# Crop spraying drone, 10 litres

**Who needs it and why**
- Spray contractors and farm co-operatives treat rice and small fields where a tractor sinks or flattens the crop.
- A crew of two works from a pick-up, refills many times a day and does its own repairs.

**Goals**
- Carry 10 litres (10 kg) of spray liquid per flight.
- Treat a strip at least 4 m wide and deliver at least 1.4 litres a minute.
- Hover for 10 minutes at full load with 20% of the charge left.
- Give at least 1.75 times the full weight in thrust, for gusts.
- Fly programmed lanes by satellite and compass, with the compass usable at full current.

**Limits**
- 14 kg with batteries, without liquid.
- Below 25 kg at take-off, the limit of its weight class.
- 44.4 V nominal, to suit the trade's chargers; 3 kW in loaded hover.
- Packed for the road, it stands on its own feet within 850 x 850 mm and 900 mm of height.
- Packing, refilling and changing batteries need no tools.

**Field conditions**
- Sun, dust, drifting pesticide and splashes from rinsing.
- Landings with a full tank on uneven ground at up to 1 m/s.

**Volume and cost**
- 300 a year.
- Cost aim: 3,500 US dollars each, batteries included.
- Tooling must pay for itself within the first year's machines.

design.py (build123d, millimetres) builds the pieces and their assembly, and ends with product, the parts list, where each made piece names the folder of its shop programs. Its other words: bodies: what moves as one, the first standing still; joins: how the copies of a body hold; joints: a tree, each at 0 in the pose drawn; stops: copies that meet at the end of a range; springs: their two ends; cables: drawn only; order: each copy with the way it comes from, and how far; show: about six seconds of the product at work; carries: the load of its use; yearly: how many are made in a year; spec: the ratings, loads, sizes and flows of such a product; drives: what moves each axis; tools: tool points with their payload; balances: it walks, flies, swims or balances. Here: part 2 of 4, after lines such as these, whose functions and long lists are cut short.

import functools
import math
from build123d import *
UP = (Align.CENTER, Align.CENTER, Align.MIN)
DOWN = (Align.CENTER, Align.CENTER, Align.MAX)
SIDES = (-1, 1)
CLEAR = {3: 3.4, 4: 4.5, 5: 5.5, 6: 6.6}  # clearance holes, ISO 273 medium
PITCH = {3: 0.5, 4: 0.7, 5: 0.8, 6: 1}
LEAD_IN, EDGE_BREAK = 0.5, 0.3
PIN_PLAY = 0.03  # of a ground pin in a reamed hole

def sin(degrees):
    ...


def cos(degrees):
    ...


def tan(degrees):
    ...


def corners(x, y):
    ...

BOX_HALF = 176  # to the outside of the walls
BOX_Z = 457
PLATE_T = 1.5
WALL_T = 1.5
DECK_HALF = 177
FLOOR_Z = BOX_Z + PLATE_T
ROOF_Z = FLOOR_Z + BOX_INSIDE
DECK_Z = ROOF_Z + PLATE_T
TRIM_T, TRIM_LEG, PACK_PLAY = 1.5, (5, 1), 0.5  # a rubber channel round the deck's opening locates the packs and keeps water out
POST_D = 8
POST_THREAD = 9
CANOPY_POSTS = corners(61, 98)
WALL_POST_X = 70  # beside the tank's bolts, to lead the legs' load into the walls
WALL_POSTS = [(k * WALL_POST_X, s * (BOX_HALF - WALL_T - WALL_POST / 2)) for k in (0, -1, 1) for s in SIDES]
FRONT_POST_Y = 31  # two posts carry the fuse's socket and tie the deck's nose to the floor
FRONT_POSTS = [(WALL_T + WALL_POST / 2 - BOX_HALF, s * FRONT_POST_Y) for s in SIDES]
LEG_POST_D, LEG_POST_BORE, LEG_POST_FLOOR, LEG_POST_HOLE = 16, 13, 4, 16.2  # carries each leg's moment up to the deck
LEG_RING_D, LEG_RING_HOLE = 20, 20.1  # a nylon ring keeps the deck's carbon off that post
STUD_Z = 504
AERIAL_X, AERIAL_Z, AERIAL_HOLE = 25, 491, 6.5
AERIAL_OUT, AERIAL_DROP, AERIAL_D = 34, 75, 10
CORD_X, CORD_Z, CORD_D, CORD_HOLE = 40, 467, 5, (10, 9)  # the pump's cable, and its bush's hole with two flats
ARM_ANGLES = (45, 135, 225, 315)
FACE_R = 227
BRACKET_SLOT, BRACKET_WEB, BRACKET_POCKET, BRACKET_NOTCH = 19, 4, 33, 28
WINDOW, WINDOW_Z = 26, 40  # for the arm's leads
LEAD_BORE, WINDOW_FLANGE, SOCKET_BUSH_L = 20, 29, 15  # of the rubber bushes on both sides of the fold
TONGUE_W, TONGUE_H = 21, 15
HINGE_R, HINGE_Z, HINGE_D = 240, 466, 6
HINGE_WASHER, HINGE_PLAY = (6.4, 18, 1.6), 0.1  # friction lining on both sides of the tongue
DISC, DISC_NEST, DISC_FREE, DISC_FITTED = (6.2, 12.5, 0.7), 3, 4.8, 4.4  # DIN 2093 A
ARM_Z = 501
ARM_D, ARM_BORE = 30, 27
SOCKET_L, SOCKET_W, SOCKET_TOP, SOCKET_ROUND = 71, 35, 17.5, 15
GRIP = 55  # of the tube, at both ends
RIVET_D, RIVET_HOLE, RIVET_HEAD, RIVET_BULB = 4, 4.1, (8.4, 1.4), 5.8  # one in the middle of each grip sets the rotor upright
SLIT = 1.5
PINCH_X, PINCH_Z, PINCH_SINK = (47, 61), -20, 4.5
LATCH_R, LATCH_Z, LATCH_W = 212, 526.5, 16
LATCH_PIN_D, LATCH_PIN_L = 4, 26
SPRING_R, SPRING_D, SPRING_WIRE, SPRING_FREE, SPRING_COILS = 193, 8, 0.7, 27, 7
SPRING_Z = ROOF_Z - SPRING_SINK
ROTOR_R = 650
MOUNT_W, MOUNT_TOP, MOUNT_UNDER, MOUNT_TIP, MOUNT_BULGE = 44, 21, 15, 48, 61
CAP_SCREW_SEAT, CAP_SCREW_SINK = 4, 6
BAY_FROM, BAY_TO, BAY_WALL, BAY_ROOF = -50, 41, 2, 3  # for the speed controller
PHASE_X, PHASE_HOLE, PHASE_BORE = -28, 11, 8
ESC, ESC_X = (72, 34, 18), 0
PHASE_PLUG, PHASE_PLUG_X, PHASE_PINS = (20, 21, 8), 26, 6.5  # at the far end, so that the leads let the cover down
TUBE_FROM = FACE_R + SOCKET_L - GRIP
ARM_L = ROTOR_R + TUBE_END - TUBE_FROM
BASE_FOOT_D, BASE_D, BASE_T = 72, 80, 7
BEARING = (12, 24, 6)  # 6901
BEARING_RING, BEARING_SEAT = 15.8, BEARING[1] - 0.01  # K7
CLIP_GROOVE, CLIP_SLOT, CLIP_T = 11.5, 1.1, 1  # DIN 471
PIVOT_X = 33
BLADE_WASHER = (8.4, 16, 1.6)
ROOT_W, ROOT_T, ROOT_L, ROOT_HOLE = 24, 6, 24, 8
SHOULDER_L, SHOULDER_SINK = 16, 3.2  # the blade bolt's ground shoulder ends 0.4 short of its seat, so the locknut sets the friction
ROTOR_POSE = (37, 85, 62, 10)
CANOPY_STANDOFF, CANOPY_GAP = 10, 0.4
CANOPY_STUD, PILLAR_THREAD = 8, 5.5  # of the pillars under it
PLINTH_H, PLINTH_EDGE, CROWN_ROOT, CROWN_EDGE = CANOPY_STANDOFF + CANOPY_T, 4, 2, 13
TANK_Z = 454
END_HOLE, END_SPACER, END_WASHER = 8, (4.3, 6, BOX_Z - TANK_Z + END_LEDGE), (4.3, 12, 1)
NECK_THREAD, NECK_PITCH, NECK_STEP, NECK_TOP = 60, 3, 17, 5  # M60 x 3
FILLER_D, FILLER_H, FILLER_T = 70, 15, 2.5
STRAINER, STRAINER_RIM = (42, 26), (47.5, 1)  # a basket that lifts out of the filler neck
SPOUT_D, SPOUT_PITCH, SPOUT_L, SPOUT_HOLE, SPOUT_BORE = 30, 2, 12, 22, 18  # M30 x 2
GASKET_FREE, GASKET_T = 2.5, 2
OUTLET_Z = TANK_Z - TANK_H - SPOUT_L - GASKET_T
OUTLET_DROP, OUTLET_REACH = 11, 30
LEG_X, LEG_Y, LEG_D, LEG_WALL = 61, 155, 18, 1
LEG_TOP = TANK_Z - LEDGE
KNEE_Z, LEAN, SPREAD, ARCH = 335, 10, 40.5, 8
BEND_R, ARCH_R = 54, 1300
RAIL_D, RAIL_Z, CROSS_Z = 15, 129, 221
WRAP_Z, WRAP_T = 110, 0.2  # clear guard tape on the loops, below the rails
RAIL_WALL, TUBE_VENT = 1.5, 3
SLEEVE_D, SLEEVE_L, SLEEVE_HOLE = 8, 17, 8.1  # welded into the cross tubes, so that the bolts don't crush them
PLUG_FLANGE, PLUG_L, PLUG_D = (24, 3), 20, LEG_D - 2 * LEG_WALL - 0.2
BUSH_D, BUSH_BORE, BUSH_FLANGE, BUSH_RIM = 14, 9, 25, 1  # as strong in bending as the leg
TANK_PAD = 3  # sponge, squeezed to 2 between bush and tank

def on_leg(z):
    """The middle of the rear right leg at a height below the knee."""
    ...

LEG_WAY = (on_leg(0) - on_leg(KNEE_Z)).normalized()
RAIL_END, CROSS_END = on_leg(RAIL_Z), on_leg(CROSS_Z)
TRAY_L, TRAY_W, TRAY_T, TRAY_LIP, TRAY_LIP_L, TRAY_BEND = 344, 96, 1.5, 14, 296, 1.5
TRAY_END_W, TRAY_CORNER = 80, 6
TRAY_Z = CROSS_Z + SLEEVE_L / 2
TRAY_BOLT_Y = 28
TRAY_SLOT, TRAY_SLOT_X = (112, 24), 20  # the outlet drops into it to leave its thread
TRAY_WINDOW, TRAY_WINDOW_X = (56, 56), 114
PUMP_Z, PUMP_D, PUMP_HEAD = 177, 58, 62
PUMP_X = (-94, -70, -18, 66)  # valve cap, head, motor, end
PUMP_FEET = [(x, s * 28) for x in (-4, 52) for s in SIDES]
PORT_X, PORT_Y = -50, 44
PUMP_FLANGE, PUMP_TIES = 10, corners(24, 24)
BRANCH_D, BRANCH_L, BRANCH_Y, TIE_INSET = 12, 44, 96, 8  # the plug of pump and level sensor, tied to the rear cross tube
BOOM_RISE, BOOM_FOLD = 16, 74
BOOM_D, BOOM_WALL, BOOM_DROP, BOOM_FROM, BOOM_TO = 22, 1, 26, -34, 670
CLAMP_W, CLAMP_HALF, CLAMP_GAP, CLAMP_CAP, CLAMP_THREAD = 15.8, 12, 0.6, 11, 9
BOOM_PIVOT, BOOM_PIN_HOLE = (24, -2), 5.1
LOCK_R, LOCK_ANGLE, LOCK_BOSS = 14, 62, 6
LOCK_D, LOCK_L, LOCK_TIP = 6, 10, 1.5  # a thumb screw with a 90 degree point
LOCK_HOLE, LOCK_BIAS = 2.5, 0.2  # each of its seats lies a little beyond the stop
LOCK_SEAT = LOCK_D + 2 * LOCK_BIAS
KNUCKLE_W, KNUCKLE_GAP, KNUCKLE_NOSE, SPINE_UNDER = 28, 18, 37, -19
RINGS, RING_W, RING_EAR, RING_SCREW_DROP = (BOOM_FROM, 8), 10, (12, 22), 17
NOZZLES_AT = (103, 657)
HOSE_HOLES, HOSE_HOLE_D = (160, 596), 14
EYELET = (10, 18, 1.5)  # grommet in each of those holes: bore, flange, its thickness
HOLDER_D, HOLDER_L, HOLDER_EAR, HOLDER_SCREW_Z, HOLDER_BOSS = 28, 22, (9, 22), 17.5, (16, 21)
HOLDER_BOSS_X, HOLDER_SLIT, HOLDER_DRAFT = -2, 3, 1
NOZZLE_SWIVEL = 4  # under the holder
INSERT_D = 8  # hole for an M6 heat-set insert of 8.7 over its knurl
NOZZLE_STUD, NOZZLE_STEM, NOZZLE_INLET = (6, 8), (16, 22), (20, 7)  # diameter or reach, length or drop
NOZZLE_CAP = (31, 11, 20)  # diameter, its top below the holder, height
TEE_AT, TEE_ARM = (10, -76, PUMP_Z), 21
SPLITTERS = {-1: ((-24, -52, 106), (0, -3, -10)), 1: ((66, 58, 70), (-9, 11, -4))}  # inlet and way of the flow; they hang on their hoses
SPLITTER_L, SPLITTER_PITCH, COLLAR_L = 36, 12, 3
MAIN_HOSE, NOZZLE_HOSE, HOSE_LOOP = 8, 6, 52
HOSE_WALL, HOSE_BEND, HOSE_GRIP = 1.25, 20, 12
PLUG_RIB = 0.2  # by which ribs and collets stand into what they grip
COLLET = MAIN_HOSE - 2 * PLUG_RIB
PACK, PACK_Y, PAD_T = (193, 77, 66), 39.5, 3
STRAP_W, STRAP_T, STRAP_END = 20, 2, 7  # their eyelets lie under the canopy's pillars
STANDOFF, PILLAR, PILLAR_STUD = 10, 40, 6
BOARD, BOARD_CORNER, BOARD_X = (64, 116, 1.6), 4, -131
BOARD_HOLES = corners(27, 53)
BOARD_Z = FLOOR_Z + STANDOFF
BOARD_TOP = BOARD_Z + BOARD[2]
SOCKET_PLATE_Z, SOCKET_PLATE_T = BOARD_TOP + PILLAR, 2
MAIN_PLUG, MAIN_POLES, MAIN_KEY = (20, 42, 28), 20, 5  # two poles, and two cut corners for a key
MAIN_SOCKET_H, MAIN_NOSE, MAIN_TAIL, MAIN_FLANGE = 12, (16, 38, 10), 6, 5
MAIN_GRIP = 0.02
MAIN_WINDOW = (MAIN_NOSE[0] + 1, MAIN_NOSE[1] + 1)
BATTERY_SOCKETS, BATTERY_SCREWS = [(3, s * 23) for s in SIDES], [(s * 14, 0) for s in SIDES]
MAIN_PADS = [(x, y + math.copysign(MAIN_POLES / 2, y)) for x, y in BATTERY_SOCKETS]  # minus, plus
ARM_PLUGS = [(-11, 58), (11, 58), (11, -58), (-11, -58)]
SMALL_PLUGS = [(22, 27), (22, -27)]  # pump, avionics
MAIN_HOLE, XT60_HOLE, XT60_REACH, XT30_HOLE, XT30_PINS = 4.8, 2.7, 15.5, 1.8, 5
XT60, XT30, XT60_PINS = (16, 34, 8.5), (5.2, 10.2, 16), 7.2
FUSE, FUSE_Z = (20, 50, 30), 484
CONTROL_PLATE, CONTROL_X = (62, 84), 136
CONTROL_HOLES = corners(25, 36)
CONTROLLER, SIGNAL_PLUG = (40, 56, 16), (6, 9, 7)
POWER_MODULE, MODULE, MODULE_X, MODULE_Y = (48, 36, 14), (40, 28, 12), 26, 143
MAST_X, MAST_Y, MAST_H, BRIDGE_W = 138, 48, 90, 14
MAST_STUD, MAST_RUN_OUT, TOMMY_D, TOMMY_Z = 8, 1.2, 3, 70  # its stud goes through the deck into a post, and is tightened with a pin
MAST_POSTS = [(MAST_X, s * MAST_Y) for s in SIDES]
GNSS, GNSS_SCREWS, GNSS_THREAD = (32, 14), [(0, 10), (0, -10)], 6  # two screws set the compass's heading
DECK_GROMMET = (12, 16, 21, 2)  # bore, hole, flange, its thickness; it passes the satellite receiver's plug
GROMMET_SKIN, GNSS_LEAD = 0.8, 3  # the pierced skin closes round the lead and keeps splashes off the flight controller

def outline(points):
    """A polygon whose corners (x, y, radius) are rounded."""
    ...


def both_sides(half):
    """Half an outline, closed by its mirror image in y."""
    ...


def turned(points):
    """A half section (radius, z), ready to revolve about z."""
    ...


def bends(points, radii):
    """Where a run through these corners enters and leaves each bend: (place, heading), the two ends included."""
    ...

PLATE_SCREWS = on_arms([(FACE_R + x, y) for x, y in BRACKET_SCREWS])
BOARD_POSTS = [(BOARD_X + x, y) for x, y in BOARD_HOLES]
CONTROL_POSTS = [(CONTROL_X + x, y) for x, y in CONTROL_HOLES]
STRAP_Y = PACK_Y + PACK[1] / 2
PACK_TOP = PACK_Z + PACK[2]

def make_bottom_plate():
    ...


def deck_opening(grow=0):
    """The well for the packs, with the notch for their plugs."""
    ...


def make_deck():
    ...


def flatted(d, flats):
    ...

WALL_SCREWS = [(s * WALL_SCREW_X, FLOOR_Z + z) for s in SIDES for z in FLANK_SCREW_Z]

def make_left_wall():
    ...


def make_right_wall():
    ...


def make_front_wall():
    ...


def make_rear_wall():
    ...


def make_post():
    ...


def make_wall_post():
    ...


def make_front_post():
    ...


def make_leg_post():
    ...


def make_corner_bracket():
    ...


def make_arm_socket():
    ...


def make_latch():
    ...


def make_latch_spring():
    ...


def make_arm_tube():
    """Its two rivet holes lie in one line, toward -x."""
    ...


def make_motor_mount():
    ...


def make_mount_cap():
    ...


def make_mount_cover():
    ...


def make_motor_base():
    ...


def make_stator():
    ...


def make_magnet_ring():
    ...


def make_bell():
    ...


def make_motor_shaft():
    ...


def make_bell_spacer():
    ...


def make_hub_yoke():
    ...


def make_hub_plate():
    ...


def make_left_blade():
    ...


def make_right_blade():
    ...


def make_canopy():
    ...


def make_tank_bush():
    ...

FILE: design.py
# Skids

def skid_corners():
    """The corners of the right loop's middle line and their bend radii; the origin is on the floor, under the leg tops."""
    centre = (KNEE_Z - LEG_D / 2 - WRAP_T) / cos(LEAN) - BEND_R  # of the heel's bend, down the loop's plane
    centre_x = LEG_X + centre * tan(SPREAD) - BEND_R / cos(SPREAD)
    crest = centre + BEND_R / cos(ARCH) - centre_x * tan(ARCH)
    heel = (crest + LEG_X * tan(ARCH)) / (1 - tan(SPREAD) * tan(ARCH))
    half = [Vector(LEG_X, LEG_Y, LEG_TOP - PLUG_FLANGE[1]), on_leg(KNEE_Z), on_leg(KNEE_Z - heel * cos(LEAN))]
    middle = on_leg(KNEE_Z - crest * cos(LEAN))
    points = half + [Vector(0, middle.Y, middle.Z)] + [Vector(-p.X, p.Y, p.Z) for p in reversed(half)]
    return [p - Vector(0, LEG_Y, 0) for p in points], [BEND_R, BEND_R, ARCH_R, BEND_R, BEND_R]


def bent_tube(points, radii, d, wall):
    marks = bends(points, radii)
    with BuildPart() as tube:
        with BuildLine() as path:
            for k, ((a, way), (b, _)) in enumerate(zip(marks, marks[1:])):
                TangentArc(a, b, tangent=way) if k % 2 else Line(a, b)
        with BuildSketch(Plane(marks[0][0], z_dir=marks[0][1])):
            Circle(d / 2)
            Circle(d / 2 - wall, mode=Mode.SUBTRACT)
        sweep(path=path.wire())
    return tube.part


def make_skid_loop():
    return bent_tube(*skid_corners(), LEG_D, LEG_WALL)


def make_skid_wrap():
    points, radii = skid_corners()
    end = on_leg(WRAP_Z) - Vector(0, LEG_Y, 0)
    return bent_tube([end, *points[2:-2], Vector(-end.X, end.Y, end.Z)], radii[1:-1], LEG_D + 2 * WRAP_T, WRAP_T)


def notched(reach, wall, legs, holes):
    """A tube along x, notched at both ends for the legs that run along the given ways; holes are (x, way, diameter)."""
    with BuildPart() as tube:
        with BuildSketch(Plane.YZ):
            Circle(RAIL_D / 2)
            Circle(RAIL_D / 2 - wall, mode=Mode.SUBTRACT)
        extrude(amount=reach, both=True)
        for end, way in legs:
            with Locations(Plane((end, 0, 0), z_dir=way)):
                Cylinder(LEG_D / 2, 80, mode=Mode.SUBTRACT)
        for x, way, d in holes:
            with Locations(Plane((x, 0, 0), z_dir=way)):
                Cylinder(d / 2, 2 * RAIL_D, mode=Mode.SUBTRACT)
    return tube.part


RAIL = (RAIL_END.X, RAIL_WALL, [(s * RAIL_END.X, (s * LEG_WAY.X, LEG_WAY.Y, LEG_WAY.Z)) for s in SIDES], [(0, (0, cos(BOOM_RISE), sin(BOOM_RISE)), CLEAR[4])])
CROSS = (CROSS_END.Y - 3, LEG_WALL, [(s * CROSS_END.Y, (s * LEG_WAY.Y, -LEG_WAY.X, LEG_WAY.Z)) for s in SIDES],
         [(x, (0, 0, 1), d) for x, d in ((-TRAY_BOLT_Y, SLEEVE_HOLE), (0, TUBE_VENT), (TRAY_BOLT_Y, SLEEVE_HOLE))])


def make_rail():
    return notched(*RAIL)


def make_cross_tube():
    return notched(*CROSS)


def make_tube_sleeve():
    return ring(CLEAR[4], SLEEVE_D, SLEEVE_L)


def make_leg_plug():
    with BuildPart() as plug:
        Cylinder(PLUG_FLANGE[0] / 2, PLUG_FLANGE[1], align=UP)
        Cylinder(PLUG_D / 2, PLUG_L, align=DOWN)
        chamfer(plug.edges().group_by(Axis.Z)[0], 2 * LEAD_IN)
        Hole(3)
    return plug.part


TRAY_BOLTS = corners(CROSS_END.X, TRAY_BOLT_Y)


def tray_openings():
    with BuildSketch() as openings:
        with Locations(*TRAY_BOLTS, *PUMP_FEET):
            Circle(CLEAR[4] / 2)
        with Locations((TRAY_SLOT_X, 0)):
            RectangleRounded(*TRAY_SLOT, 8)
        with GridLocations(2 * TRAY_WINDOW_X, 0, 2, 1):
            RectangleRounded(*TRAY_WINDOW, 10)
    return openings.sketch


def make_pump_plate():
    inner = TRAY_W - 2 * TRAY_T
    with BuildPart() as plate:
        with BuildSketch(Plane.YZ):
            with Locations((0, TRAY_T)):
                RectangleRounded(TRAY_W, 3 * TRAY_LIP, TRAY_BEND + TRAY_T, align=(Align.CENTER, Align.MAX))
            RectangleRounded(inner, 3 * TRAY_LIP, TRAY_BEND, align=(Align.CENTER, Align.MAX), mode=Mode.SUBTRACT)
            Rectangle(2 * TRAY_W, 2 * (TRAY_LIP - TRAY_T), mode=Mode.INTERSECT)
        extrude(amount=TRAY_LIP_L / 2, both=True)
        with BuildSketch():
            RectangleRounded(TRAY_L, TRAY_END_W, TRAY_CORNER)
        extrude(amount=TRAY_T)
        extrude(tray_openings(), TRAY_T, mode=Mode.SUBTRACT)
    return plate.part


# Booms

def lock_at(angle):
    return BOOM_PIVOT[0] + LOCK_R * cos(LOCK_ANGLE + angle), BOOM_PIVOT[1] + LOCK_R * sin(LOCK_ANGLE + angle)


LOCK_SEATS = [lock_at(end + s * math.degrees(LOCK_BIAS / LOCK_R)) for end, s in zip((0, BOOM_FOLD), SIDES)]


def make_rail_clamp():
    x, z = BOOM_PIVOT
    reach = CLAMP_HALF + z  # the knuckle's back lies on the underside when spread, on the nose when folded
    heel = x + reach * tan(BOOM_FOLD / 2)
    top = round(lock_at(0)[1] + LOCK_BOSS)
    with BuildPart() as clamp:
        side = [(CLAMP_GAP, -CLAMP_HALF), (heel, -CLAMP_HALF, reach + 0.6), (heel + (top + CLAMP_HALF) / tan(BOOM_FOLD), top, 4), (x, top, 10), (CLAMP_GAP, CLAMP_HALF - 1)]
        extrude(Plane.XZ * outline(side), CLAMP_W / 2, both=True)
        for place, d in (((0, 0), RAIL_D), (BOOM_PIVOT, BOOM_PIN_HOLE)):
            with Locations(Pos(place[0], 0, place[1]) * Rot(90, 0, 0)):
                Hole(d / 2)
        with Locations(*[Pos(u, -CLAMP_W / 2, v) * Rot(90, 0, 0) for u, v in LOCK_SEATS]):
            CounterSinkHole(LOCK_HOLE / 2, LOCK_SEAT / 2, CLAMP_W, 90)
        with Locations(Plane.ZY):
            Hole(2, RAIL_D / 2 + CLAMP_THREAD)
    return clamp.part


def make_rail_cap():
    with BuildPart() as cap:
        side = [(-CLAMP_GAP, -CLAMP_HALF + 1), (-CLAMP_GAP, CLAMP_HALF - 1), (-CLAMP_CAP, CLAMP_HALF - 1, 7), (-CLAMP_CAP, -CLAMP_HALF + 1, 7)]
        extrude(Plane.XZ * outline(side), CLAMP_W / 2, both=True)
        with Locations(Rot(90, 0, 0)):
            Hole(RAIL_D / 2)
        with Locations(Plane.YZ):
            Hole(CLEAR[4] / 2)
    return cap.part


def knuckle_section():
    with BuildSketch() as section:
        with Locations((0, -BOOM_DROP)):
            Circle(KNUCKLE_W / 2)
            Rectangle(KNUCKLE_W, BOOM_DROP - CLAMP_HALF, align=(Align.CENTER, Align.MIN))
            RectangleRounded(RING_EAR[0], 2 * RING_EAR[1], 2)
        with Locations((0, -CLAMP_HALF)):
            Rectangle(KNUCKLE_W, 20, align=(Align.CENTER, Align.MIN), mode=Mode.SUBTRACT)
        fillet([v for v in section.vertices() if abs(abs(v.X) - RING_EAR[0] / 2) < 0.01 and v.Y > 3 - BOOM_DROP - RING_EAR[1]], 9.5)
    return section.sketch


def make_boom_knuckle():
    x, z = lock_at(0)
    with BuildPart() as knuckle:
        extrude(Plane.YZ.offset(BOOM_FROM) * knuckle_section(), KNUCKLE_NOSE - BOOM_FROM)
        cheek = [(8, -CLAMP_HALF - 2), (KNUCKLE_NOSE, -CLAMP_HALF - 2), (KNUCKLE_NOSE, z + LOCK_BOSS, 5), (x - 4, z + LOCK_BOSS, 5), (16, 0, 8), (16, -CLAMP_HALF, 4.5), (8, -CLAMP_HALF)]
        extrude(Plane.XZ * outline(cheek), KNUCKLE_W / 2, both=True)
        with Locations((0, 0, -CLAMP_HALF)):
            Box(100, KNUCKLE_GAP, 40, align=UP, mode=Mode.SUBTRACT)
        for start, end in ((RINGS[0] + RING_W, RINGS[1]), (RINGS[1] + RING_W, KNUCKLE_NOSE + 10)):
            extrude(Plane.XZ * outline([(start, -60), (end, -60), (end, SPINE_UNDER, 4.5), (start, SPINE_UNDER, 4.5)]), KNUCKLE_W, both=True, mode=Mode.SUBTRACT)
        with Locations(Pos(BOOM_FROM, 0, -BOOM_DROP) * Rot(0, -90, 0)):
            CounterSinkHole(BOOM_D / 2, BOOM_D / 2 + LEAD_IN, KNUCKLE_NOSE - BOOM_FROM, 90)
        with Locations((0, 0, -BOOM_DROP)):
            Box(100, SLIT, 40, align=DOWN, mode=Mode.SUBTRACT)
        with Locations(*[Pos(u + RING_W / 2, -RING_EAR[0] / 2, -BOOM_DROP - RING_SCREW_DROP) * Rot(90, 0, 0) for u in RINGS]):
            Hole(1.5)
            Hole(CLEAR[3] / 2, RING_EAR[0] / 2)
            Cylinder(CAP_SCREW_SINK / 2, KNUCKLE_W, align=UP, mode=Mode.SUBTRACT)
        with Locations(Pos(BOOM_PIVOT[0], -KNUCKLE_W / 2, BOOM_PIVOT[1]) * Rot(90, 0, 0)):
            CounterSinkHole(BOOM_PIN_HOLE / 2, BOOM_PIN_HOLE / 2 + EDGE_BREAK, KNUCKLE_W, 90)
        with Locations(Pos(x, -KNUCKLE_W / 2, z) * Rot(90, 0, 0)):
            Hole(LOCK_D / 2, KNUCKLE_W / 2)
    return knuckle.part


def make_boom_tube():
    with BuildPart() as tube:
        with BuildSketch(Plane.YZ.offset(BOOM_FROM)):
            Circle(BOOM_D / 2)
            Circle(BOOM_D / 2 - BOOM_WALL, mode=Mode.SUBTRACT)
        extrude(amount=BOOM_TO - BOOM_FROM)
        with Locations(*[(x, 0, BOOM_D / 2) for x in HOSE_HOLES]):
            Hole(HOSE_HOLE_D / 2, BOOM_D / 2)
    return tube.part


def make_nozzle_holder():
    half, end = HOLDER_L / 2, HOLDER_L / 2 - HOLDER_D * tan(HOLDER_DRAFT)
    with BuildPart() as holder:
        with BuildSketch(Plane.YZ):
            Circle(HOLDER_D / 2)
            RectangleRounded(*HOLDER_EAR, 2, align=(Align.CENTER, Align.MIN))
        extrude(amount=half, both=True)
        plan = [(half, 0), (end, HOLDER_D), (-end, HOLDER_D), (-half, 0), (-end, -HOLDER_D), (end, -HOLDER_D)]
        extrude(outline(plan), HOLDER_D, both=True, mode=Mode.INTERSECT)
        with Locations((HOLDER_BOSS_X, 0)):
            Cylinder(HOLDER_BOSS[0] / 2, HOLDER_BOSS[1], align=DOWN)
            Cylinder(INSERT_D / 2, HOLDER_BOSS[1], align=DOWN, mode=Mode.SUBTRACT)
        with Locations(Plane.YZ):
            Hole(BOOM_D / 2)
        Box(2 * HOLDER_L, HOLDER_SLIT, HOLDER_D, align=UP, mode=Mode.SUBTRACT)
        with Locations(Pos(0, 0, HOLDER_SCREW_Z) * Rot(90, 0, 0)):
            Hole(CLEAR[3] / 2)
    return holder.part


# Supply and avionics

def make_power_board():
    with BuildPart() as board:
        with BuildSketch():
            RectangleRounded(*BOARD[:2], BOARD_CORNER)
            with Locations(*BOARD_HOLES):
                Circle(1.6, mode=Mode.SUBTRACT)
            with Locations(*MAIN_PADS):
                Circle(MAIN_HOLE / 2, mode=Mode.SUBTRACT)
            with Locations(*[(x, y - math.copysign(XT60_REACH, y)) for x, y in ARM_PLUGS]), GridLocations(XT60_PINS, 0, 2, 1):
                Circle(XT60_HOLE / 2, mode=Mode.SUBTRACT)
            with Locations(*SMALL_PLUGS), GridLocations(0, XT30_PINS, 1, 2):
                Circle(XT30_HOLE / 2, mode=Mode.SUBTRACT)
        extrude(amount=BOARD[2])
    return board.part


def make_socket_plate():
    """Takes the push and pull of the battery plugs, and is the board's roof."""
    with BuildPart() as plate:
        with BuildSketch():
            RectangleRounded(*BOARD[:2], BOARD_CORNER)
            with Locations(*BOARD_HOLES):
                Circle(CLEAR[3] / 2, mode=Mode.SUBTRACT)
            with Locations(*BATTERY_SOCKETS):
                RectangleRounded(*MAIN_WINDOW, 2, mode=Mode.SUBTRACT)
                with Locations(*BATTERY_SCREWS):
                    Circle(CLEAR[3] / 2, mode=Mode.SUBTRACT)
        extrude(amount=SOCKET_PLATE_T)
    return plate.part


def make_controller_plate():
    with BuildPart() as plate:
        with BuildSketch():
            RectangleRounded(*CONTROL_PLATE, 6)
            with Locations(*CONTROL_HOLES):
                Circle(CLEAR[3] / 2, mode=Mode.SUBTRACT)
        extrude(amount=WALL_T)
    return plate.part


def make_aerial_post():
    with BuildPart() as post:
        Cylinder(POST_D / 2, MAST_H, align=UP)
        chamfer(post.edges().filter_by(GeomType.CIRCLE), EDGE_BREAK)
        Cylinder(1.5, MAST_STUD, align=DOWN)
        chamfer(post.edges().group_by(Axis.Z)[0], LEAD_IN)
        with Locations((0, 0, MAST_H)):
            Hole(1.5, POST_THREAD)
        with Locations(Pos(0, 0, TOMMY_Z) * Rot(90, 0, 0)):
            Hole(TOMMY_D / 2)
    return post.part


def make_aerial_bridge():
    with BuildPart() as bridge:
        with BuildSketch() as plan:
            SlotCenterToCenter(2 * MAST_Y, BRIDGE_W, rotation=90)
            Circle(GNSS[0] / 2)
            fillet([v for v in plan.vertices() if abs(v.Y) < GNSS[0] / 2 and abs(abs(v.X) - BRIDGE_W / 2) < 0.01], 10)
            with Locations((0, MAST_Y), (0, -MAST_Y), *GNSS_SCREWS):
                Circle(CLEAR[3] / 2, mode=Mode.SUBTRACT)
        extrude(amount=PLATE_T)
    return bridge.part


def make_battery_pad():
    with BuildPart() as pad:
        with BuildSketch():
            RectangleRounded(PACK[0] - 6, 2 * STRAP_Y - 6, 8)
        extrude(amount=PAD_T)
    return pad.part


# Bought parts

BUTTON_HEADS = {3: (5.7, 1.65, 2), 4: (7.6, 2.2, 2.5), 5: (9.5, 2.75, 3), 6: (10.5, 3.3, 4)}  # ISO 7380: head, height, key
CAP_HEADS = {3: (5.5, 3, 2.5), 4: (7, 4, 3), 6: (10, 6, 5)}  # ISO 4762
LOCKNUTS = {3: (5.5, 2.4, 4), 4: (7, 3.2, 5), 5: (8, 4.7, 6.2), 6: (10, 5.2, 7)}  # ISO 10511: flats, hexagon, height
WASHER_M3, WASHER_M5, WASHER_M6 = (3.2, 7, 0.5), (5.3, 10, 1), (6.4, 12, 1.6)  # ISO 7089, steel or nylon
HINGE_L, HINGE_HEAD, HINGE_THREAD = 40, (10, 4.5), 9.5  # ISO 7379
SHOULDER_HEAD, SHOULDER_THREAD = (13, 3), 11
THUMB_HEADS = {3: (12, 2.5), 6: (16, 4)}
LOCK_POINT = (LOCK_D - LOCK_TIP) / 2
E_CLIP, E_CLIP_PLAY = (3.2, 7, 0.6), 0.2  # DIN 6799: groove, outside, thickness


def ring(bore, outside, length):
    with BuildPart() as part:
        Cylinder(outside / 2, length, align=UP)
        Hole(bore / 2)
    return part.part


def screw(d, length, head, top, key):
    tip = 0.6 * PITCH[d]
    with BuildPart() as part:
        revolve(turned([(0, -length), (d / 2 - tip, -length), (d / 2, tip - length), (d / 2, 0), *head, (0, top)]), Axis.Z)
        with BuildSketch(Plane.XY.offset(top)):
            RegularPolygon(key / 2, 6, major_radius=False)
        extrude(amount=-0.55 * top, mode=Mode.SUBTRACT)
    return part.part


def button_screw(d, length):
    head, top, key = BUTTON_HEADS[d]
    return screw(d, length, [(head / 2, 0), (head / 2, 0.15 * top), (0.42 * head, 0.55 * top), (0.62 * key, top)], top, key)


def cap_screw(d, length):
    head, top, key = CAP_HEADS[d]
    return screw(d, length, [(head / 2, 0), (head / 2, 0.9 * top), (0.45 * head, top)], top, key)


def hexagon(flats, height, bore):
    with BuildPart() as part:
        with BuildSketch():
            RegularPolygon(flats / 2, 6, major_radius=False)
            Circle(bore / 2, mode=Mode.SUBTRACT)
        extrude(amount=height)
    return part.part


def locknut(d):
    flats, low, height = LOCKNUTS[d]
    with BuildPart() as nut:
        add(hexagon(flats, low, d))
        add(ring(d, 0.93 * flats, height))
    return nut.part


def shoulder_screw(d, length, head, key, thread_d, thread_l):
    """Its origin is the end of its shoulder."""
    with BuildPart() as part:
        add(Pos(0, 0, length) * screw(thread_d, length + thread_l, [(head[0] / 2, 0), (head[0] / 2, head[1])], head[1], key))
        Cylinder((d - PIN_PLAY) / 2, length, align=UP)
    return part.part


def make_hinge_screw():
    return shoulder_screw(HINGE_D, HINGE_L, HINGE_HEAD, 3, 5, HINGE_THREAD)


def make_blade_bolt():
    return shoulder_screw(ROOT_HOLE, SHOULDER_L, SHOULDER_HEAD, 4, 6, SHOULDER_THREAD)


def make_hinge_spring():
    """Two nested packs, rim to rim, as fitted."""
    inner, outer, cone = DISC[0] / 2, DISC[1] / 2, DISC_FITTED / 2 - DISC_NEST * DISC[2]
    with BuildPart() as stack:
        revolve(turned([(inner, 0), (outer, cone), (outer, DISC_FITTED - cone), (inner, DISC_FITTED)]), Axis.Z)
    return stack.part


def make_arm_rivet():
    """As set; its origin is under its head."""
    r, (head, crown), under = RIVET_D / 2, RIVET_HEAD, ARM_BORE / 2 - SOCKET_TOP - 0.15
    with BuildPart() as rivet:
        revolve(turned([(0, 0.5), (1.2, 0.5), (1.2, crown), (0.35 * head, 0.8 * crown, 3), (head / 2, 0.4), (head / 2, 0), (r, 0), (r, under),
                        (RIVET_BULB / 2, under - 0.2), (RIVET_BULB / 2, under - 2), (r, under - 4), (0, under - 4)]), Axis.Z)
    return rivet.part


def thumb_screw(d, length):
    head, height = THUMB_HEADS[d]
    with BuildPart() as part:
        with BuildSketch():
            Circle(head / 2)
            with PolarLocations(head / 2, 16):
                Circle(0.4, mode=Mode.SUBTRACT)
        extrude(amount=height)
        Cylinder(d / 2, length, align=DOWN)
    return part.part


def make_boom_lock():
    with BuildPart() as lock:
        add(thumb_screw(LOCK_D, LOCK_L - LOCK_POINT))
        with Locations((0, 0, -LOCK_L)):
            Cone(LOCK_TIP / 2, LOCK_D / 2, LOCK_POINT, align=UP)
    return lock.part


def make_latch_pin():
    r, neck, groove = (LATCH_PIN_D - PIN_PLAY) / 2, E_CLIP[0] / 2, LATCH_PIN_L + E_CLIP_PLAY
    past = groove + E_CLIP[2] + 0.05
    with BuildPart() as pin:
        revolve(turned([(0, -1), (3.5, -1), (3.5, 0), (r, 0), (r, groove), (neck, groove), (neck, past), (r, past), (r, past + 1),
                        (r - EDGE_BREAK, past + 1 + EDGE_BREAK), (0, past + 1 + EDGE_BREAK)]), Axis.Z)
    return pin.part


def make_latch_clip():
    with BuildPart() as clip:
        with BuildSketch():
            Circle(E_CLIP[1] / 2)
            Circle(E_CLIP[0] / 2, mode=Mode.SUBTRACT)
            Rectangle(E_CLIP[1], 2.7, align=(Align.MIN, Align.CENTER), mode=Mode.SUBTRACT)
        extrude(amount=E_CLIP[2])
    return clip.part


def pillar(length, stud):
    with BuildPart() as standoff:
        add(hexagon(5.5, length, 3))
        Cylinder(1.5, stud, align=DOWN)
        Cylinder(1.5, length - PILLAR_THREAD, align=UP)
    return standoff.part


def make_circlip():
    with BuildPart() as clip:
        with BuildSketch():
            with Locations((0, 0.36)):
                Circle(CLIP_GROOVE / 2 + 1.44)
            with Locations((0, -6.2)):
                RectangleRounded(10, 4, 1)
            Circle(CLIP_GROOVE / 2, mode=Mode.SUBTRACT)
            Rectangle(3.3, 12, align=(Align.CENTER, Align.MAX), mode=Mode.SUBTRACT)
            with Locations((-3.35, -6.6), (3.35, -6.6)):
                Circle(0.85, mode=Mode.SUBTRACT)
        extrude(amount=CLIP_T)
    return clip.part


def make_cord_bush():
    r, flats = CORD_HOLE[0] / 2, CORD_HOLE[1]
    with BuildPart() as grip:
        revolve(turned([(0, 0), (0, -8.4), (r - 0.9, -8.4), (r + 0.5, -WALL_T), (r - 0.1, -WALL_T), (r - 0.1, 0)]), Axis.Z)
        Box(4 * r, flats - 0.2, 20, mode=Mode.INTERSECT)
        extrude(flatted(13, 11.4), 5.6)
        fillet(grip.edges().group_by(Axis.Z)[-1], 0.8)
        Hole(CORD_D / 2)
    return grip.part


def make_deck_plug():
    with BuildPart() as plug:
        Cylinder(LEG_POST_D / 2 + 1, 1.5, align=UP)
        fillet(plug.edges().group_by(Axis.Z)[-1], 0.8)
        Cylinder(LEG_POST_BORE / 2 + PLUG_RIB, 8, align=DOWN)
        Cylinder(LEG_POST_BORE / 2 - 1.2, 8, align=DOWN, mode=Mode.SUBTRACT)
    return plug.part


def make_deck_grommet():
    bore, hole, flange, lip = DECK_GROMMET
    with BuildPart() as grommet:
        with Locations((0, 0, lip / 2), (0, 0, -PLATE_T - lip / 2)):
            Cylinder(flange / 2, lip)
        fillet(grommet.edges().filter_by(GeomType.CIRCLE), 0.7)
        Cylinder(hole / 2, PLATE_T, align=DOWN)
        with Locations((0, 0, lip - GROMMET_SKIN)):
            Cylinder(bore / 2, PLATE_T + 2 * lip, align=DOWN, mode=Mode.SUBTRACT)
        Hole(GNSS_LEAD / 2)
    return grommet.part


def make_deck_trim():
    leg, lip = TRIM_LEG
    with BuildPart() as trim:
        with BuildSketch(Plane.XY.offset(-lip)):
            add(deck_opening(leg))
            add(deck_opening(-TRIM_T), mode=Mode.SUBTRACT)
        extrude(amount=PLATE_T + 2 * lip)
        with BuildSketch():
            Rectangle(2 * DECK_HALF, 2 * DECK_HALF)
            add(deck_opening(), mode=Mode.SUBTRACT)
        extrude(amount=PLATE_T, mode=Mode.SUBTRACT)
    return trim.part


def fold_bush(hole, length, flange=0):
    """A rubber bush whose mouth, at z = length, is rounded for the leads that bend over it."""
    with BuildPart() as part:
        Cylinder(hole / 2 + PLUG_RIB, length, align=UP)
        if flange:
            Cylinder(flange / 2, 1.5, align=DOWN)
        Hole(LEAD_BORE / 2)
        fillet(part.faces().sort_by(Axis.Z)[-1].inner_wires()[0].edges(), 2.5)
    return part.part


def make_hose_eyelet():
    """A rubber grommet as it lies on the boom; its origin is on the tube's axis."""
    bore, flange, lip = EYELET
    outside, inside = BOOM_D / 2, BOOM_D / 2 - BOOM_WALL
    with BuildPart() as eyelet:
        Cylinder(flange / 2, BOOM_D, align=UP)
        add(Rot(0, 90, 0) * Pos(0, 0, -flange) * ring(2 * inside, 2 * outside, 2 * flange), mode=Mode.SUBTRACT)
        Cylinder(HOSE_HOLE_D / 2, BOOM_D, align=UP)
        add(Rot(0, 90, 0) * Pos(0, 0, -flange) * ring(2 * (inside - lip), 2 * (outside + lip), 2 * flange), mode=Mode.INTERSECT)
        Box(2 * flange, 2 * flange, 8, mode=Mode.SUBTRACT)
        Hole(bore / 2)
    return eyelet.part


def make_holder_insert():
    with BuildPart() as insert:
        Cylinder(INSERT_D / 2, NOZZLE_STUD[1], align=DOWN)  # its knurl melts into the wall
        Hole(NOZZLE_STUD[0] / 2)
    return insert.part


def make_cable_branch():
    with BuildPart() as branch:
        Cylinder(BRANCH_D / 2, BRANCH_L, align=UP)
        chamfer(branch.edges().filter_by(GeomType.CIRCLE), 1)
    return branch.part


def make_cable_tie():
    """Round the cross tube, at the origin, and the cable's branch beside it."""
    big, small, apart = RAIL_D / 2, BRANCH_D / 2, (RAIL_D + BRANCH_D) / 2
    angle = math.degrees(math.acos((small - big) / apart))

    def loop(grow):
        with BuildSketch() as shape:
            Circle(big + grow)
            with Locations((-apart, 0)):
                Circle(small + grow)
            add(outline(both_sides([(x + (r + grow) * cos(angle), (r + grow) * sin(angle)) for x, r in ((0, big), (-apart, small))])))
        return shape.sketch

    with BuildPart() as tie:
        extrude(loop(1.2), 1.8, both=True)
        with Locations((-apart, small + 2.3)):
            Box(6.4, 4.6, 6.2)
        extrude(loop(0), 4, both=True, mode=Mode.SUBTRACT)
    return tie.part


def case(size, corner=3, edge=1):
    with BuildPart() as part:
        with BuildSketch():
            RectangleRounded(*size[:2], corner)
        extrude(amount=size[2])
        chamfer(part.edges().group_by(Axis.Z)[-1], edge)
    return part.part


def keyed_nose(grow=0):
    x, y = MAIN_NOSE[0] / 2 + grow, MAIN_NOSE[1] / 2 + grow
    return outline([(-x, y), (-x, MAIN_KEY - y), (MAIN_KEY - x, -y), (x - MAIN_KEY, -y), (x, MAIN_KEY - y), (x, y)])


def main_socket(flange, screws, hole):
    """A two-pole socket on a panel at z = 0; its terminals stand through the panel, plus toward y."""
    with BuildPart() as socket:
        add(case((*MAIN_PLUG[:2], MAIN_SOCKET_H), 3, LEAD_IN))
        add(case((*flange, MAIN_FLANGE), 3, LEAD_IN))
        with BuildSketch():
            RectangleRounded(*MAIN_NOSE[:2], 2)
        extrude(amount=-MAIN_TAIL)
        extrude(Plane.XY.offset(MAIN_SOCKET_H) * keyed_nose(), -MAIN_NOSE[2], mode=Mode.SUBTRACT)
        with Locations(*screws):
            Hole(hole / 2)
    return socket.part


def make_battery_socket():
    return main_socket((2 * BATTERY_SCREWS[1][0] + 7, MAIN_PLUG[1]), BATTERY_SCREWS, 3)


def make_fuse_socket():
    return main_socket((MAIN_PLUG[0], 2 * FRONT_POST_Y + 10), [(0, s * FRONT_POST_Y) for s in SIDES], CLEAR[4])


def main_plug(size):
    """Its origin is the face that lands on the socket; both broad sides are ribbed for the fingers."""
    with BuildPart() as plug:
        add(case(size, 3, 2))
        extrude(keyed_nose(MAIN_GRIP), -MAIN_NOSE[2])
        with Locations(*[(s * size[0] / 2, 0, z) for s in SIDES for z in (8, 13, 18)]):
            Box(2, size[1] - 12, 2.5, mode=Mode.SUBTRACT)
    return plug.part


def make_satellite_receiver():
    with BuildPart() as puck:
        Cylinder(GNSS[0] / 2, GNSS[1], align=UP)
        fillet(puck.edges().group_by(Axis.Z)[-1], 6)
        with Locations(*GNSS_SCREWS):
            Cylinder(1.5, GNSS_THREAD, align=UP, mode=Mode.SUBTRACT)
    return puck.part


def make_strap():
    """It lies over both packs and opens in the middle; its origin is on the deck."""
    eye = CANOPY_POSTS[-1][1]
    under = [(PACK_TOP - DECK_Z, STRAP_Y - 3), (0, eye - STRAP_END), (0, eye + STRAP_END)]
    with BuildPart() as strap:
        with BuildSketch(Plane.ZY):
            add(outline(both_sides(under + [(z + STRAP_T, y) for z, y in reversed(under)])))
        extrude(amount=STRAP_W / 2, both=True)
        with GridLocations(0, 2 * eye, 1, 2):
            Hole(CLEAR[3] / 2)
    return strap.part


def make_aerial():
    """Its bulkhead runs down -z through the wall; the whip hangs toward -y."""
    with BuildPart() as aerial:
        Cylinder(3, 8, align=DOWN)
        with BuildSketch():
            RegularPolygon(5.5, 6, major_radius=False)
        extrude(amount=3)
        Cylinder(AERIAL_D / 2 + 0.5, AERIAL_OUT - 8, align=UP)
        Cylinder(AERIAL_D / 2 - 1, AERIAL_OUT, align=UP)
        with Locations((0, 0, AERIAL_OUT)):
            Cylinder(AERIAL_D / 2 + 1.5, AERIAL_D + 1, rotation=(0, 90, 0))
            Cone(AERIAL_D / 2, AERIAL_D / 2 - 0.6, AERIAL_DROP, rotation=(90, 0, 0), align=UP)
    return aerial.part


def make_filler_cap():
    """Its origin is the inside of its top."""
    with BuildPart() as cap:
        with BuildSketch(Plane.XY.offset(FILLER_T)):
            Circle(FILLER_D / 2)
            with PolarLocations(FILLER_D / 2, 36):
                Circle(0.8, mode=Mode.SUBTRACT)
        extrude(amount=-FILLER_H)
        Cylinder(NECK_THREAD / 2, FILLER_H, align=DOWN, mode=Mode.SUBTRACT)
        Hole(0.75)  # vent
    return cap.part

def make_outlet():
    """Its origin is the seat of its gasket; the elbow points along x."""
    with BuildPart() as outlet:
        with BuildSketch(Plane.XY.offset(-3)):
            Circle(SPOUT_D / 2 + 4)
            with PolarLocations(SPOUT_D / 2 + 4, 18):
                Circle(1, mode=Mode.SUBTRACT)
        extrude(amount=SPOUT_L + 3)
        Cylinder(8, OUTLET_DROP + 8, align=DOWN)
        with Locations(Pos(0, 0, -OUTLET_DROP) * Rot(0, 90, 0)):
            Cylinder(7.5, OUTLET_REACH, align=UP)
            Cylinder(3, OUTLET_REACH, align=UP, mode=Mode.SUBTRACT)
            Cylinder(3, 10, align=DOWN, mode=Mode.SUBTRACT)
        with Locations(Pos(OUTLET_REACH, 0, -OUTLET_DROP) * Rot(0, 90, 0)):
            Hole(MAIN_HOSE / 2, 14)
        Cylinder(SPOUT_D / 2, SPOUT_L, align=UP, mode=Mode.SUBTRACT)
        Cylinder(4.5, OUTLET_DROP + 4, align=DOWN, mode=Mode.SUBTRACT)
    return outlet.part


def make_strainer():
    """Its origin is the rim of the filler neck."""
    d, depth = STRAINER
    with BuildPart() as strainer:
        Cylinder(STRAINER_RIM[0] / 2, STRAINER_RIM[1], align=UP)
        Cylinder(d / 2, depth, align=DOWN)
        with Locations((0, 0, STRAINER_RIM[1])):
            Cylinder(d / 2 - 1, depth, align=DOWN, mode=Mode.SUBTRACT)
        with Locations((0, 0, -depth + 2)), PolarLocations(d / 2, 6):
            Box(8, 14, depth - 6, align=UP, mode=Mode.SUBTRACT)
        with PolarLocations(d / 4, 3):
            Hole(8)
    return strainer.part


def make_level_sensor():
    with BuildPart() as sensor:
        Cylinder(5, 16, align=UP)
        Cylinder(3, 3, align=DOWN)
    return sensor.part


def pump_section():
    with BuildSketch() as section:
        RectangleRounded(PUMP_HEAD - 6, PUMP_HEAD - 6, 14)
        with Locations(*PUMP_TIES):
            Circle(7)
    return section.sketch


def make_pump_motor():
    """The pump's origin is on its shaft, which runs along x."""
    start, end = PUMP_X[2:]
    with BuildPart() as motor:
        with Locations(Pos(start, 0, 0) * Rot(0, 90, 0)):
            Cylinder(PUMP_D / 2, end - start, align=UP)
        fillet(motor.edges().group_by(Axis.X)[-1], 6)
        extrude(Plane.YZ.offset(start) * pump_section(), PUMP_FLANGE)
        with Locations(*[Pos(start, y, z) * Rot(0, -90, 0) for y, z in PUMP_TIES]):
            Hole(2, PUMP_FLANGE)
        with Locations((24, 0, PUMP_D / 2 - 3)):
            Box(60, 26, 12, align=UP)
        with Locations((24, 0, PUMP_D / 2 + 7)):
            Box(72, 72, 4, align=UP)
        with Locations(*[(x, y, TRAY_Z - PUMP_Z) for x, y in PUMP_FEET]):
            Cylinder(7, 14, align=DOWN)
            Hole(2, 13)
        with Locations(Pos(start + 8, 0, 0) * Rot(0, 90, 0)):
            Cylinder(9.5, 20.4, align=UP, mode=Mode.SUBTRACT)
            Cylinder(3.03, 120, mode=Mode.SUBTRACT)
    return motor.part


def make_pump_rotor():
    with BuildPart() as rotor:
        with Locations(Pos(PUMP_X[2], 0, 0) * Rot(0, 90, 0)):
            Cylinder(3, 66, align=UP)
            Cylinder(3, 4, align=DOWN)
            with Locations((0, 0, 8.2)):
                Cylinder(9, 20, align=UP)
            with Locations((1.5, 0, -4)):  # the eccentric that works the diaphragm
                Cylinder(8, 8, align=DOWN)
    return rotor.part


def make_pump_head():
    with BuildPart() as head:
        extrude(Plane.YZ.offset(PUMP_X[1]) * pump_section(), PUMP_X[2] - PUMP_X[1])
        add(Pos(PUMP_X[1], 0, 0) * Rot(0, -90, 0) * case((34, 36, PUMP_X[1] - PUMP_X[0]), 6, 3))  # bypass valve
        with Locations(*[Pos(0, y, z) * Rot(0, 90, 0) for y, z in PUMP_TIES]):
            Hole(CLEAR[4] / 2)
        with Locations(Pos(PORT_X, 0, 0) * Rot(90, 0, 0)):
            Cylinder(8, 2 * PORT_Y)
            Hole(COLLET / 2)
        with Locations(Pos(PUMP_X[2], 0, 0) * Rot(0, 90, 0)):
            Hole(15, 16)
    return head.part


def make_hose_tee():
    with BuildPart() as tee:
        Cylinder(7, 2 * TEE_ARM, rotation=(0, 90, 0))
        Cylinder(7, TEE_ARM, align=DOWN)
        Cylinder(COLLET / 2, 2 * TEE_ARM, rotation=(0, 90, 0), mode=Mode.SUBTRACT)
        Cylinder(COLLET / 2, TEE_ARM, align=DOWN, mode=Mode.SUBTRACT)
    return tee.part


def make_splitter():
    with BuildPart() as splitter:
        Cylinder(7, 14, align=UP)
        with BuildSketch(Plane.XY.offset(14)):
            SlotOverall(14.2, 14)
        with BuildSketch(Plane.XY.offset(22)) as wide:
            SlotCenterToCenter(SPLITTER_PITCH, 12)
        loft()
        extrude(wide.sketch, SPLITTER_L - 22)
        Cylinder(COLLET / 2, 24, align=UP, mode=Mode.SUBTRACT)
        with Locations(*[(s * SPLITTER_PITCH / 2, 0, SPLITTER_L) for s in SIDES]):
            Hole(NOZZLE_HOSE / 2, SPLITTER_L - 21)
    return splitter.part


def make_nozzle_body():
    """Its origin is the swivel under its stud, set to the boom's rise; the inlet stands beside it, toward y."""
    reach, drop = NOZZLE_INLET
    with BuildPart() as body:
        with Locations(Rot(0, -BOOM_RISE, 0)):
            Cylinder(NOZZLE_STUD[0] / 2, NOZZLE_SWIVEL + NOZZLE_STUD[1], align=UP)
            Cylinder(NOZZLE_STEM[0] / 2 - 1, 2 * NOZZLE_SWIVEL)
        Cylinder(NOZZLE_STEM[0] / 2, NOZZLE_STEM[1], align=DOWN)
        with Locations((0, reach, -drop - 3.5)):
            Cylinder(5, 16, align=UP)
        with Locations(Pos(0, 0, -drop) * Rot(-90, 0, 0)):
            Cylinder(3.2, reach, align=UP)
            Cylinder(1.8, reach, align=UP, mode=Mode.SUBTRACT)
        with Locations((0, reach, -drop - 2)):
            Cylinder(NOZZLE_HOSE / 2, 16, align=UP, mode=Mode.SUBTRACT)
        with Locations((0, 0, -3)):
            Cylinder(5, NOZZLE_STEM[1], align=DOWN, mode=Mode.SUBTRACT)
    return body.part


def make_nozzle_cap():
    d, top, height = NOZZLE_CAP
    with BuildPart() as cap:
        revolve(turned([(NOZZLE_STEM[0] / 2, -top), (d / 2 - 3, -top), (d / 2 - 1.5, -top - 5), (d / 2 - 1.5, -top - height, 3), (5, -top - height),
                        (5, -NOZZLE_STEM[1] - 2), (NOZZLE_STEM[0] / 2, -NOZZLE_STEM[1] - 2)]), Axis.Z)
        with BuildSketch(Plane.XY.offset(-top - 5)):
            with PolarLocations(d / 2 - 1, 8):
                RectangleRounded(4, 3, 1)
        extrude(amount=8 - height)
    return cap.part


def make_nozzle_tip():
    with BuildPart() as tip:
        Cylinder(7.5, 2, align=DOWN)
        Cylinder(4.9, 13, align=DOWN)
        Cylinder(2, 11, align=DOWN, mode=Mode.SUBTRACT)
        with Locations((0, 0, -10.5)):  # the fan's slit lies across the flight path
            Box(12, 0.8, 4, align=DOWN, mode=Mode.SUBTRACT)
    return tip.part


def make_nozzle_screen():
    with BuildPart() as screen:
        Cylinder(4.9, 3, align=UP)
        Cylinder(3.8, NOZZLE_STEM[1] - 3.1, align=UP)
        Cylinder(3, NOZZLE_STEM[1] - 4, align=UP, mode=Mode.SUBTRACT)
        with Locations(*[Pos(0, 0, z) * Rot(90, a, 0) for z in (7, 11, 15) for a in (0, 90)]):
            Cylinder(1.2, 10, mode=Mode.SUBTRACT)
    return screen.part


def make_boom_plug():
    with BuildPart() as plug:
        Cylinder(BOOM_D / 2 + 1.5, 4, align=UP)
        fillet(plug.edges().group_by(Axis.Z)[-1], 2)
        Cylinder(BOOM_D / 2 - BOOM_WALL + PLUG_RIB, 12, align=DOWN)
        Cylinder(BOOM_D / 2 - BOOM_WALL - 1.5, 12, align=DOWN, mode=Mode.SUBTRACT)
    return plug.part


def bush(hole, length, flange, bore):
    with BuildPart() as part:
        Cylinder(hole / 2 + PLUG_RIB, length, align=UP)
        Cylinder(flange / 2, 1.5, align=DOWN)
        Hole(bore / 2)
    return part.part


def hose(*points):
    return bent_tube(points, [HOSE_BEND] * (len(points) - 2), MAIN_HOSE, HOSE_WALL)


def make_pump_hose():
    x, y, z = TEE_AT
    return hose((PORT_X, HOSE_GRIP - PORT_Y, z), (PORT_X, y, z), (x - TEE_ARM + HOSE_GRIP, y, z))


def to_splitter(side, straight):
    inlet, flow = map(Vector, SPLITTERS[side])
    return inlet - flow.normalized() * straight, inlet + flow.normalized() * HOSE_GRIP


def make_left_hose():
    x, y, z = TEE_AT
    return hose((x, y, z - TEE_ARM + HOSE_GRIP), (x, y, z - TEE_ARM - 19), *to_splitter(-1, 19))


def make_right_hose():
    (x, y, z), behind = TEE_AT, PUMP_X[3] + 18
    return hose((x + TEE_ARM - HOSE_GRIP, y, z), (behind, y, z), (behind, 40, z), *to_splitter(1, 30))


# Where the copies go

FLIP, TO_X, TO_Y, FROM_Y = Rot(180, 0, 0), Rot(0, 90, 0), Rot(-90, 0, 0), Rot(90, 0, 0)  # z turned to -z, x, y and -y
ARMS = [Rot(0, 0, a) for a in ARM_ANGLES]
BRACKETS = [arm * Pos(FACE_R, 0, FLOOR_Z) for arm in ARMS]
SOCKETS = [arm * Pos(FACE_R, 0, ARM_Z) for arm in ARMS]
HINGES = [arm * Pos(HINGE_R, 0, HINGE_Z) for arm in ARMS]
LATCHES = [arm * Pos(LATCH_R, 0, LATCH_Z) for arm in ARMS]
MOUNTS = [arm * Pos(ROTOR_R, 0, ARM_Z) for arm in ARMS]
MOTORS = [mount * Pos(0, 0, MOUNT_TOP) for mount in MOUNTS]
ROTORS = [motor * Rot(0, 0, pose - a) for motor, pose, a in zip(MOTORS, ROTOR_POSE, ARM_ANGLES)]
PIVOTS = [rotor * Rot(0, 0, half) * Pos(PIVOT_X, 0, 0) for rotor in ROTORS for half in (0, 180)]
WALLS = [Rot(0, 0, a) * Pos(0, WALL_T - BOX_HALF, BOX_Z) * FROM_Y for a in (0, 90, 180, 270)]  # left, rear, right, front
AERIALS = [Location(Plane((AERIAL_X, s * BOX_HALF, AERIAL_Z), x_dir=(-s, 0, 0), z_dir=(0, s, 0))) for s in SIDES]
SKIDS = [Rot(0, 0, 180), Rot(0, 0, 0)]  # left, right
JOINTS = [skid * Pos(0, RAIL_END.Y, RAIL_Z) * Rot(0, 0, 90) * Rot(0, -BOOM_RISE, 0) for skid in SKIDS]
BOOMS = [joint * Pos(0, 0, -BOOM_DROP) for joint in JOINTS]
BOOM_PINS = [joint * Pos(BOOM_PIVOT[0], 0, BOOM_PIVOT[1]) for joint in JOINTS]
LOCKS = [joint * Pos(lock_at(0)[0], LOCK_POINT - LOCK_L - CLAMP_W / 2, lock_at(0)[1]) * FROM_Y for joint in JOINTS]
HOLDERS = [boom * Pos(u, 0, 0) for boom in BOOMS for u in NOZZLES_AT]
NOZZLES = [holder * Pos(HOLDER_BOSS_X, 0, -HOLDER_BOSS[1] - NOZZLE_SWIVEL) * Rot(0, BOOM_RISE, 0) for holder in HOLDERS]
Y_PIECES = [Location(Plane(at, x_dir=Vector(way).cross(Vector(0, 0, -1)), z_dir=way)) for at, way in SPLITTERS.values()]
Y_OUTLETS = [y * Pos(s * SPLITTER_PITCH / 2, 0, SPLITTER_L) for y in Y_PIECES for s in SIDES]
OUTLET, PUMP, ON_BOARD = Pos(0, 0, OUTLET_Z), Pos(0, 0, PUMP_Z), Pos(BOARD_X, 0, BOARD_TOP)
FILLER_Z = TANK_Z - NECK_TOP + GASKET_T
HINGE_HEADS = [place * Pos(0, -SOCKET_W / 2, 0) * FROM_Y for place in HINGES]
BATTERY_PLUGS = [Pos(BOARD_X + x, y, SOCKET_PLATE_Z + SOCKET_PLATE_T) for x, y in BATTERY_SOCKETS]
FUSE_PLACE = Pos(-BOX_HALF, 0, FUSE_Z) * Rot(0, -90, 0)
CONTROLLER_TOP, BRIDGE_Z = BOARD_Z + WALL_T + CONTROLLER[2], DECK_Z + MAST_H

if __name__ == "__main__":
    m3x6, m3x8, m4x8, m4x10, m4x12, m4x16, m4x40 = (button_screw(*size) for size in ((3, 6), (3, 8), (4, 8), (4, 10), (4, 12), (4, 16), (4, 40)))
    post, wall_post, front_post, leg_post, aerial_post = make_post(), make_wall_post(), make_front_post(), make_leg_post(), make_aerial_post()
    standoff, board_pillar, canopy_standoff = hexagon(5.5, STANDOFF, 3), pillar(PILLAR, PILLAR_STUD), pillar(CANOPY_STANDOFF - STRAP_T, CANOPY_STUD)
    bracket, socket, latch, spring, latch_pin = make_corner_bracket(), make_arm_socket(), make_latch(), make_latch_spring(), make_latch_pin()
    hinge_screw, latch_clip, deck_plug = make_hinge_screw(), make_latch_clip(), make_deck_plug()
    deck_ring = ring(LEG_POST_HOLE, LEG_RING_D, PLATE_T)
    hinge_washer, hinge_spring, rivet = ring(*HINGE_WASHER), make_hinge_spring(), make_arm_rivet()
    window_bush, socket_bush = fold_bush(WINDOW, BRACKET_WEB, WINDOW_FLANGE), fold_bush(ARM_BORE, SOCKET_BUSH_L)
    washer_m3, washer_m5, washer_m6, blade_washer = (ring(*size) for size in (WASHER_M3, WASHER_M5, WASHER_M6, BLADE_WASHER))
    nut_m3, nut_m4, nut_m5, nut_m6 = (locknut(d) for d in (3, 4, 5, 6))
    arm_tube, mount, mount_cap, cover, esc = make_arm_tube(), make_motor_mount(), make_mount_cap(), make_mount_cover(), case(ESC)
    base, stator, magnet_ring, bell, shaft = make_motor_base(), make_stator(), make_magnet_ring(), make_bell(), make_motor_shaft()
    inner_ring, outer_ring = ring(BEARING[0], BEARING_RING, BEARING[2]), ring(BEARING_RING + 0.4, *BEARING[1:])
    spacer, circlip, yoke, hub_plate = make_bell_spacer(), make_circlip(), make_hub_yoke(), make_hub_plate()
    blades = {1: make_left_blade(), -1: make_right_blade()}
    skid_loop, rail, cross_tube, leg_plug, tank_bush = make_skid_loop(), make_rail(), make_cross_tube(), make_leg_plug(), make_tank_bush()
    sleeve, tank_pad, tie = make_tube_sleeve(), ring(BUSH_D, BUSH_FLANGE, TANK_PAD), make_cable_tie()
    eyelet, insert, wrap, end_spacer, end_washer = make_hose_eyelet(), make_holder_insert(), make_skid_wrap(), ring(*END_SPACER), ring(*END_WASHER)
    rail_clamp, rail_cap, knuckle, boom_tube, holder = make_rail_clamp(), make_rail_cap(), make_boom_knuckle(), make_boom_tube(), make_nozzle_holder()
    nozzle, nozzle_cap, nozzle_tip, screen, boom_plug = make_nozzle_body(), make_nozzle_cap(), make_nozzle_tip(), make_nozzle_screen(), make_boom_plug()
    splitter, small_collar, collar, pump_tie = make_splitter(), ring(NOZZLE_HOSE, 11, COLLAR_L), ring(COLLET, 15, COLLAR_L), cap_screw(4, 60)
    lead_bush, hose_bush = bush(PHASE_HOLE, BAY_ROOF + BASE_T, 14, PHASE_BORE), bush(BOOM_D - 2 * BOOM_WALL, 8, BOOM_D, 14)
    pack, strap, module, aerial, aerial_nut = case(PACK, 5, 3), make_strap(), case(MODULE), make_aerial(), hexagon(10, 3.2, 6)
    battery_socket, battery_plug, xt60, xt30 = make_battery_socket(), main_plug(MAIN_PLUG), case(XT60, 1.5), case(XT30, 1.5, 0.5)
    phase_plug, signal_plug = case(PHASE_PLUG, 1, 0.5), case(SIGNAL_PLUG, 1, 0.5)
    pinch_screw, cap_screw_m3, motor_screw, yoke_screw = cap_screw(4, 30), cap_screw(3, 20), cap_screw(4, 10), cap_screw(3, 14)
    ring_screw, holder_screw, tank_bolt = cap_screw(3, 12), cap_screw(3, 16), cap_screw(6, 50)
    m4x25, boom_bolt, blade_bolt, canopy_screw, lock_screw = button_screw(4, 25), button_screw(5, 35), make_blade_bolt(), thumb_screw(3, 6), make_boom_lock()
    assembly = Compound(children=[
        Pos(0, 0, BOX_Z) * make_bottom_plate(),  # Bottom plate-1
        Pos(0, 0, ROOF_Z) * make_deck(),  # Deck-1
        WALLS[0] * make_left_wall(),  # Left wall-1
        WALLS[1] * make_rear_wall(),  # Rear wall-1
        WALLS[2] * make_right_wall(),  # Right wall-1
        WALLS[3] * make_front_wall(),  # Front wall-1
        *[place * Pos(x, z - BOX_Z, WALL_T) * m3x6 for place in WALLS for x, z in WALL_SCREWS],  # Wall screw
        *[place * Pos(0, STUD_Z - BOX_Z, WALL_T) * m4x10 for place in WALLS[::2]],  # Wall post screw
        *[place * Pos(s * WALL_POST_X, STUD_Z - BOX_Z, WALL_T) * m4x10 for place in WALLS[::2] for s in SIDES],  # Leg post screw
        *[Pos(x, y, FLOOR_Z) * post for x, y in CANOPY_POSTS + MAST_POSTS],  # Post
        *[Pos(x, y, FLOOR_Z) * wall_post for x, y in WALL_POSTS],  # Wall post
        *[Pos(x, y, FLOOR_Z) * Rot(0, 0, 90) * front_post for x, y in FRONT_POSTS],  # Front post
        *[Pos(x, y, FLOOR_Z) * leg_post for x, y in corners(LEG_X, LEG_Y)],  # Leg post
        *[Pos(x, y, BOX_Z) * FLIP * m3x6 for x, y in CANOPY_POSTS + MAST_POSTS + WALL_POSTS + FRONT_POSTS + BOARD_POSTS + CONTROL_POSTS],  # Floor screw
        *[Pos(x, y, DECK_Z) * m3x6 for x, y in WALL_POSTS + FRONT_POSTS],  # Deck screw
        *[place * bracket for place in BRACKETS],  # Corner bracket
        *[place * Pos(-BRACKET_WEB, 0, WINDOW_Z) * TO_X * window_bush for place in BRACKETS],  # Window bush
        *[Pos(x, y, BOX_Z) * FLIP * m4x8 for x, y in PLATE_SCREWS],  # Lower bracket screw
        *[Pos(x, y, DECK_Z) * m4x8 for x, y in PLATE_SCREWS],  # Upper bracket screw
        *[Pos(x, y, ROOF_Z) * deck_ring for x, y in corners(LEG_X, LEG_Y)],  # Deck ring
        *[Pos(x, y, DECK_Z) * deck_plug for x, y in corners(LEG_X, LEG_Y)],  # Deck plug
        Pos(0, 0, ROOF_Z) * make_deck_trim(),  # Deck trim-1
        Pos(MAST_X, 0, DECK_Z) * make_deck_grommet(),  # Deck grommet-1
        Pos(0, 0, DECK_Z) * make_canopy(),  # Canopy-1
        *[Pos(x, y, DECK_Z + STRAP_T) * canopy_standoff for x, y in CANOPY_POSTS],  # Canopy standoff
        *[Pos(x, y, DECK_Z + PLINTH_H) * canopy_screw for x, y in CANOPY_POSTS],  # Canopy screw
        *[place * latch for place in LATCHES],  # Latch
        *[place * Pos(0, LATCH_PIN_L / 2, 0) * FROM_Y * latch_pin for place in LATCHES],  # Latch pin
        *[place * Pos(0, -LATCH_PIN_L / 2 - E_CLIP_PLAY, 0) * FROM_Y * Rot(0, 0, -90) * latch_clip for place in LATCHES],  # Latch clip
        *[arm * Pos(SPRING_R, 0, SPRING_Z) * spring for arm in ARMS],  # Latch spring
        *[place * socket for place in SOCKETS],  # Arm socket
        *[place * Pos(SOCKET_BUSH_L, 0, 0) * Rot(0, -90, 0) * socket_bush for place in SOCKETS],  # Socket bush
        *[place * washer_m6 for place in HINGE_HEADS],  # Hinge spring washer
        *[place * Pos(0, 0, WASHER_M6[2]) * hinge_spring for place in HINGE_HEADS],  # Hinge spring
        *[place * Pos(0, 0, WASHER_M6[2] + DISC_FITTED - HINGE_L) * hinge_screw for place in HINGE_HEADS],  # Hinge screw
        *[place * Pos(0, s * (TONGUE_W + HINGE_PLAY / 2) / 2, 0) * Rot(-90 * s, 0, 0) * hinge_washer for place in HINGES for s in SIDES],  # Hinge washer
        *[place * Pos(0, SOCKET_W / 2, 0) * TO_Y * washer_m5 for place in HINGES],  # Hinge nut washer
        *[place * Pos(0, SOCKET_W / 2 + WASHER_M5[2], 0) * TO_Y * nut_m5 for place in HINGES],  # Hinge nut
        *[place * Pos(x, PINCH_SINK - SOCKET_W / 2, PINCH_Z) * FROM_Y * pinch_screw for place in SOCKETS for x in PINCH_X],  # Pinch screw
        *[arm * Pos(TUBE_FROM, 0, ARM_Z) * TO_X * arm_tube for arm in ARMS],  # Arm tube
        *[arm * Pos(TUBE_FROM + u, 0, ARM_Z + SOCKET_TOP) * rivet for arm in ARMS for u in (GRIP / 2, ARM_L - GRIP / 2)],  # Arm rivet
        *[place * mount for place in MOUNTS],  # Motor mount
        *[place * mount_cap for place in MOUNTS],  # Mount cap
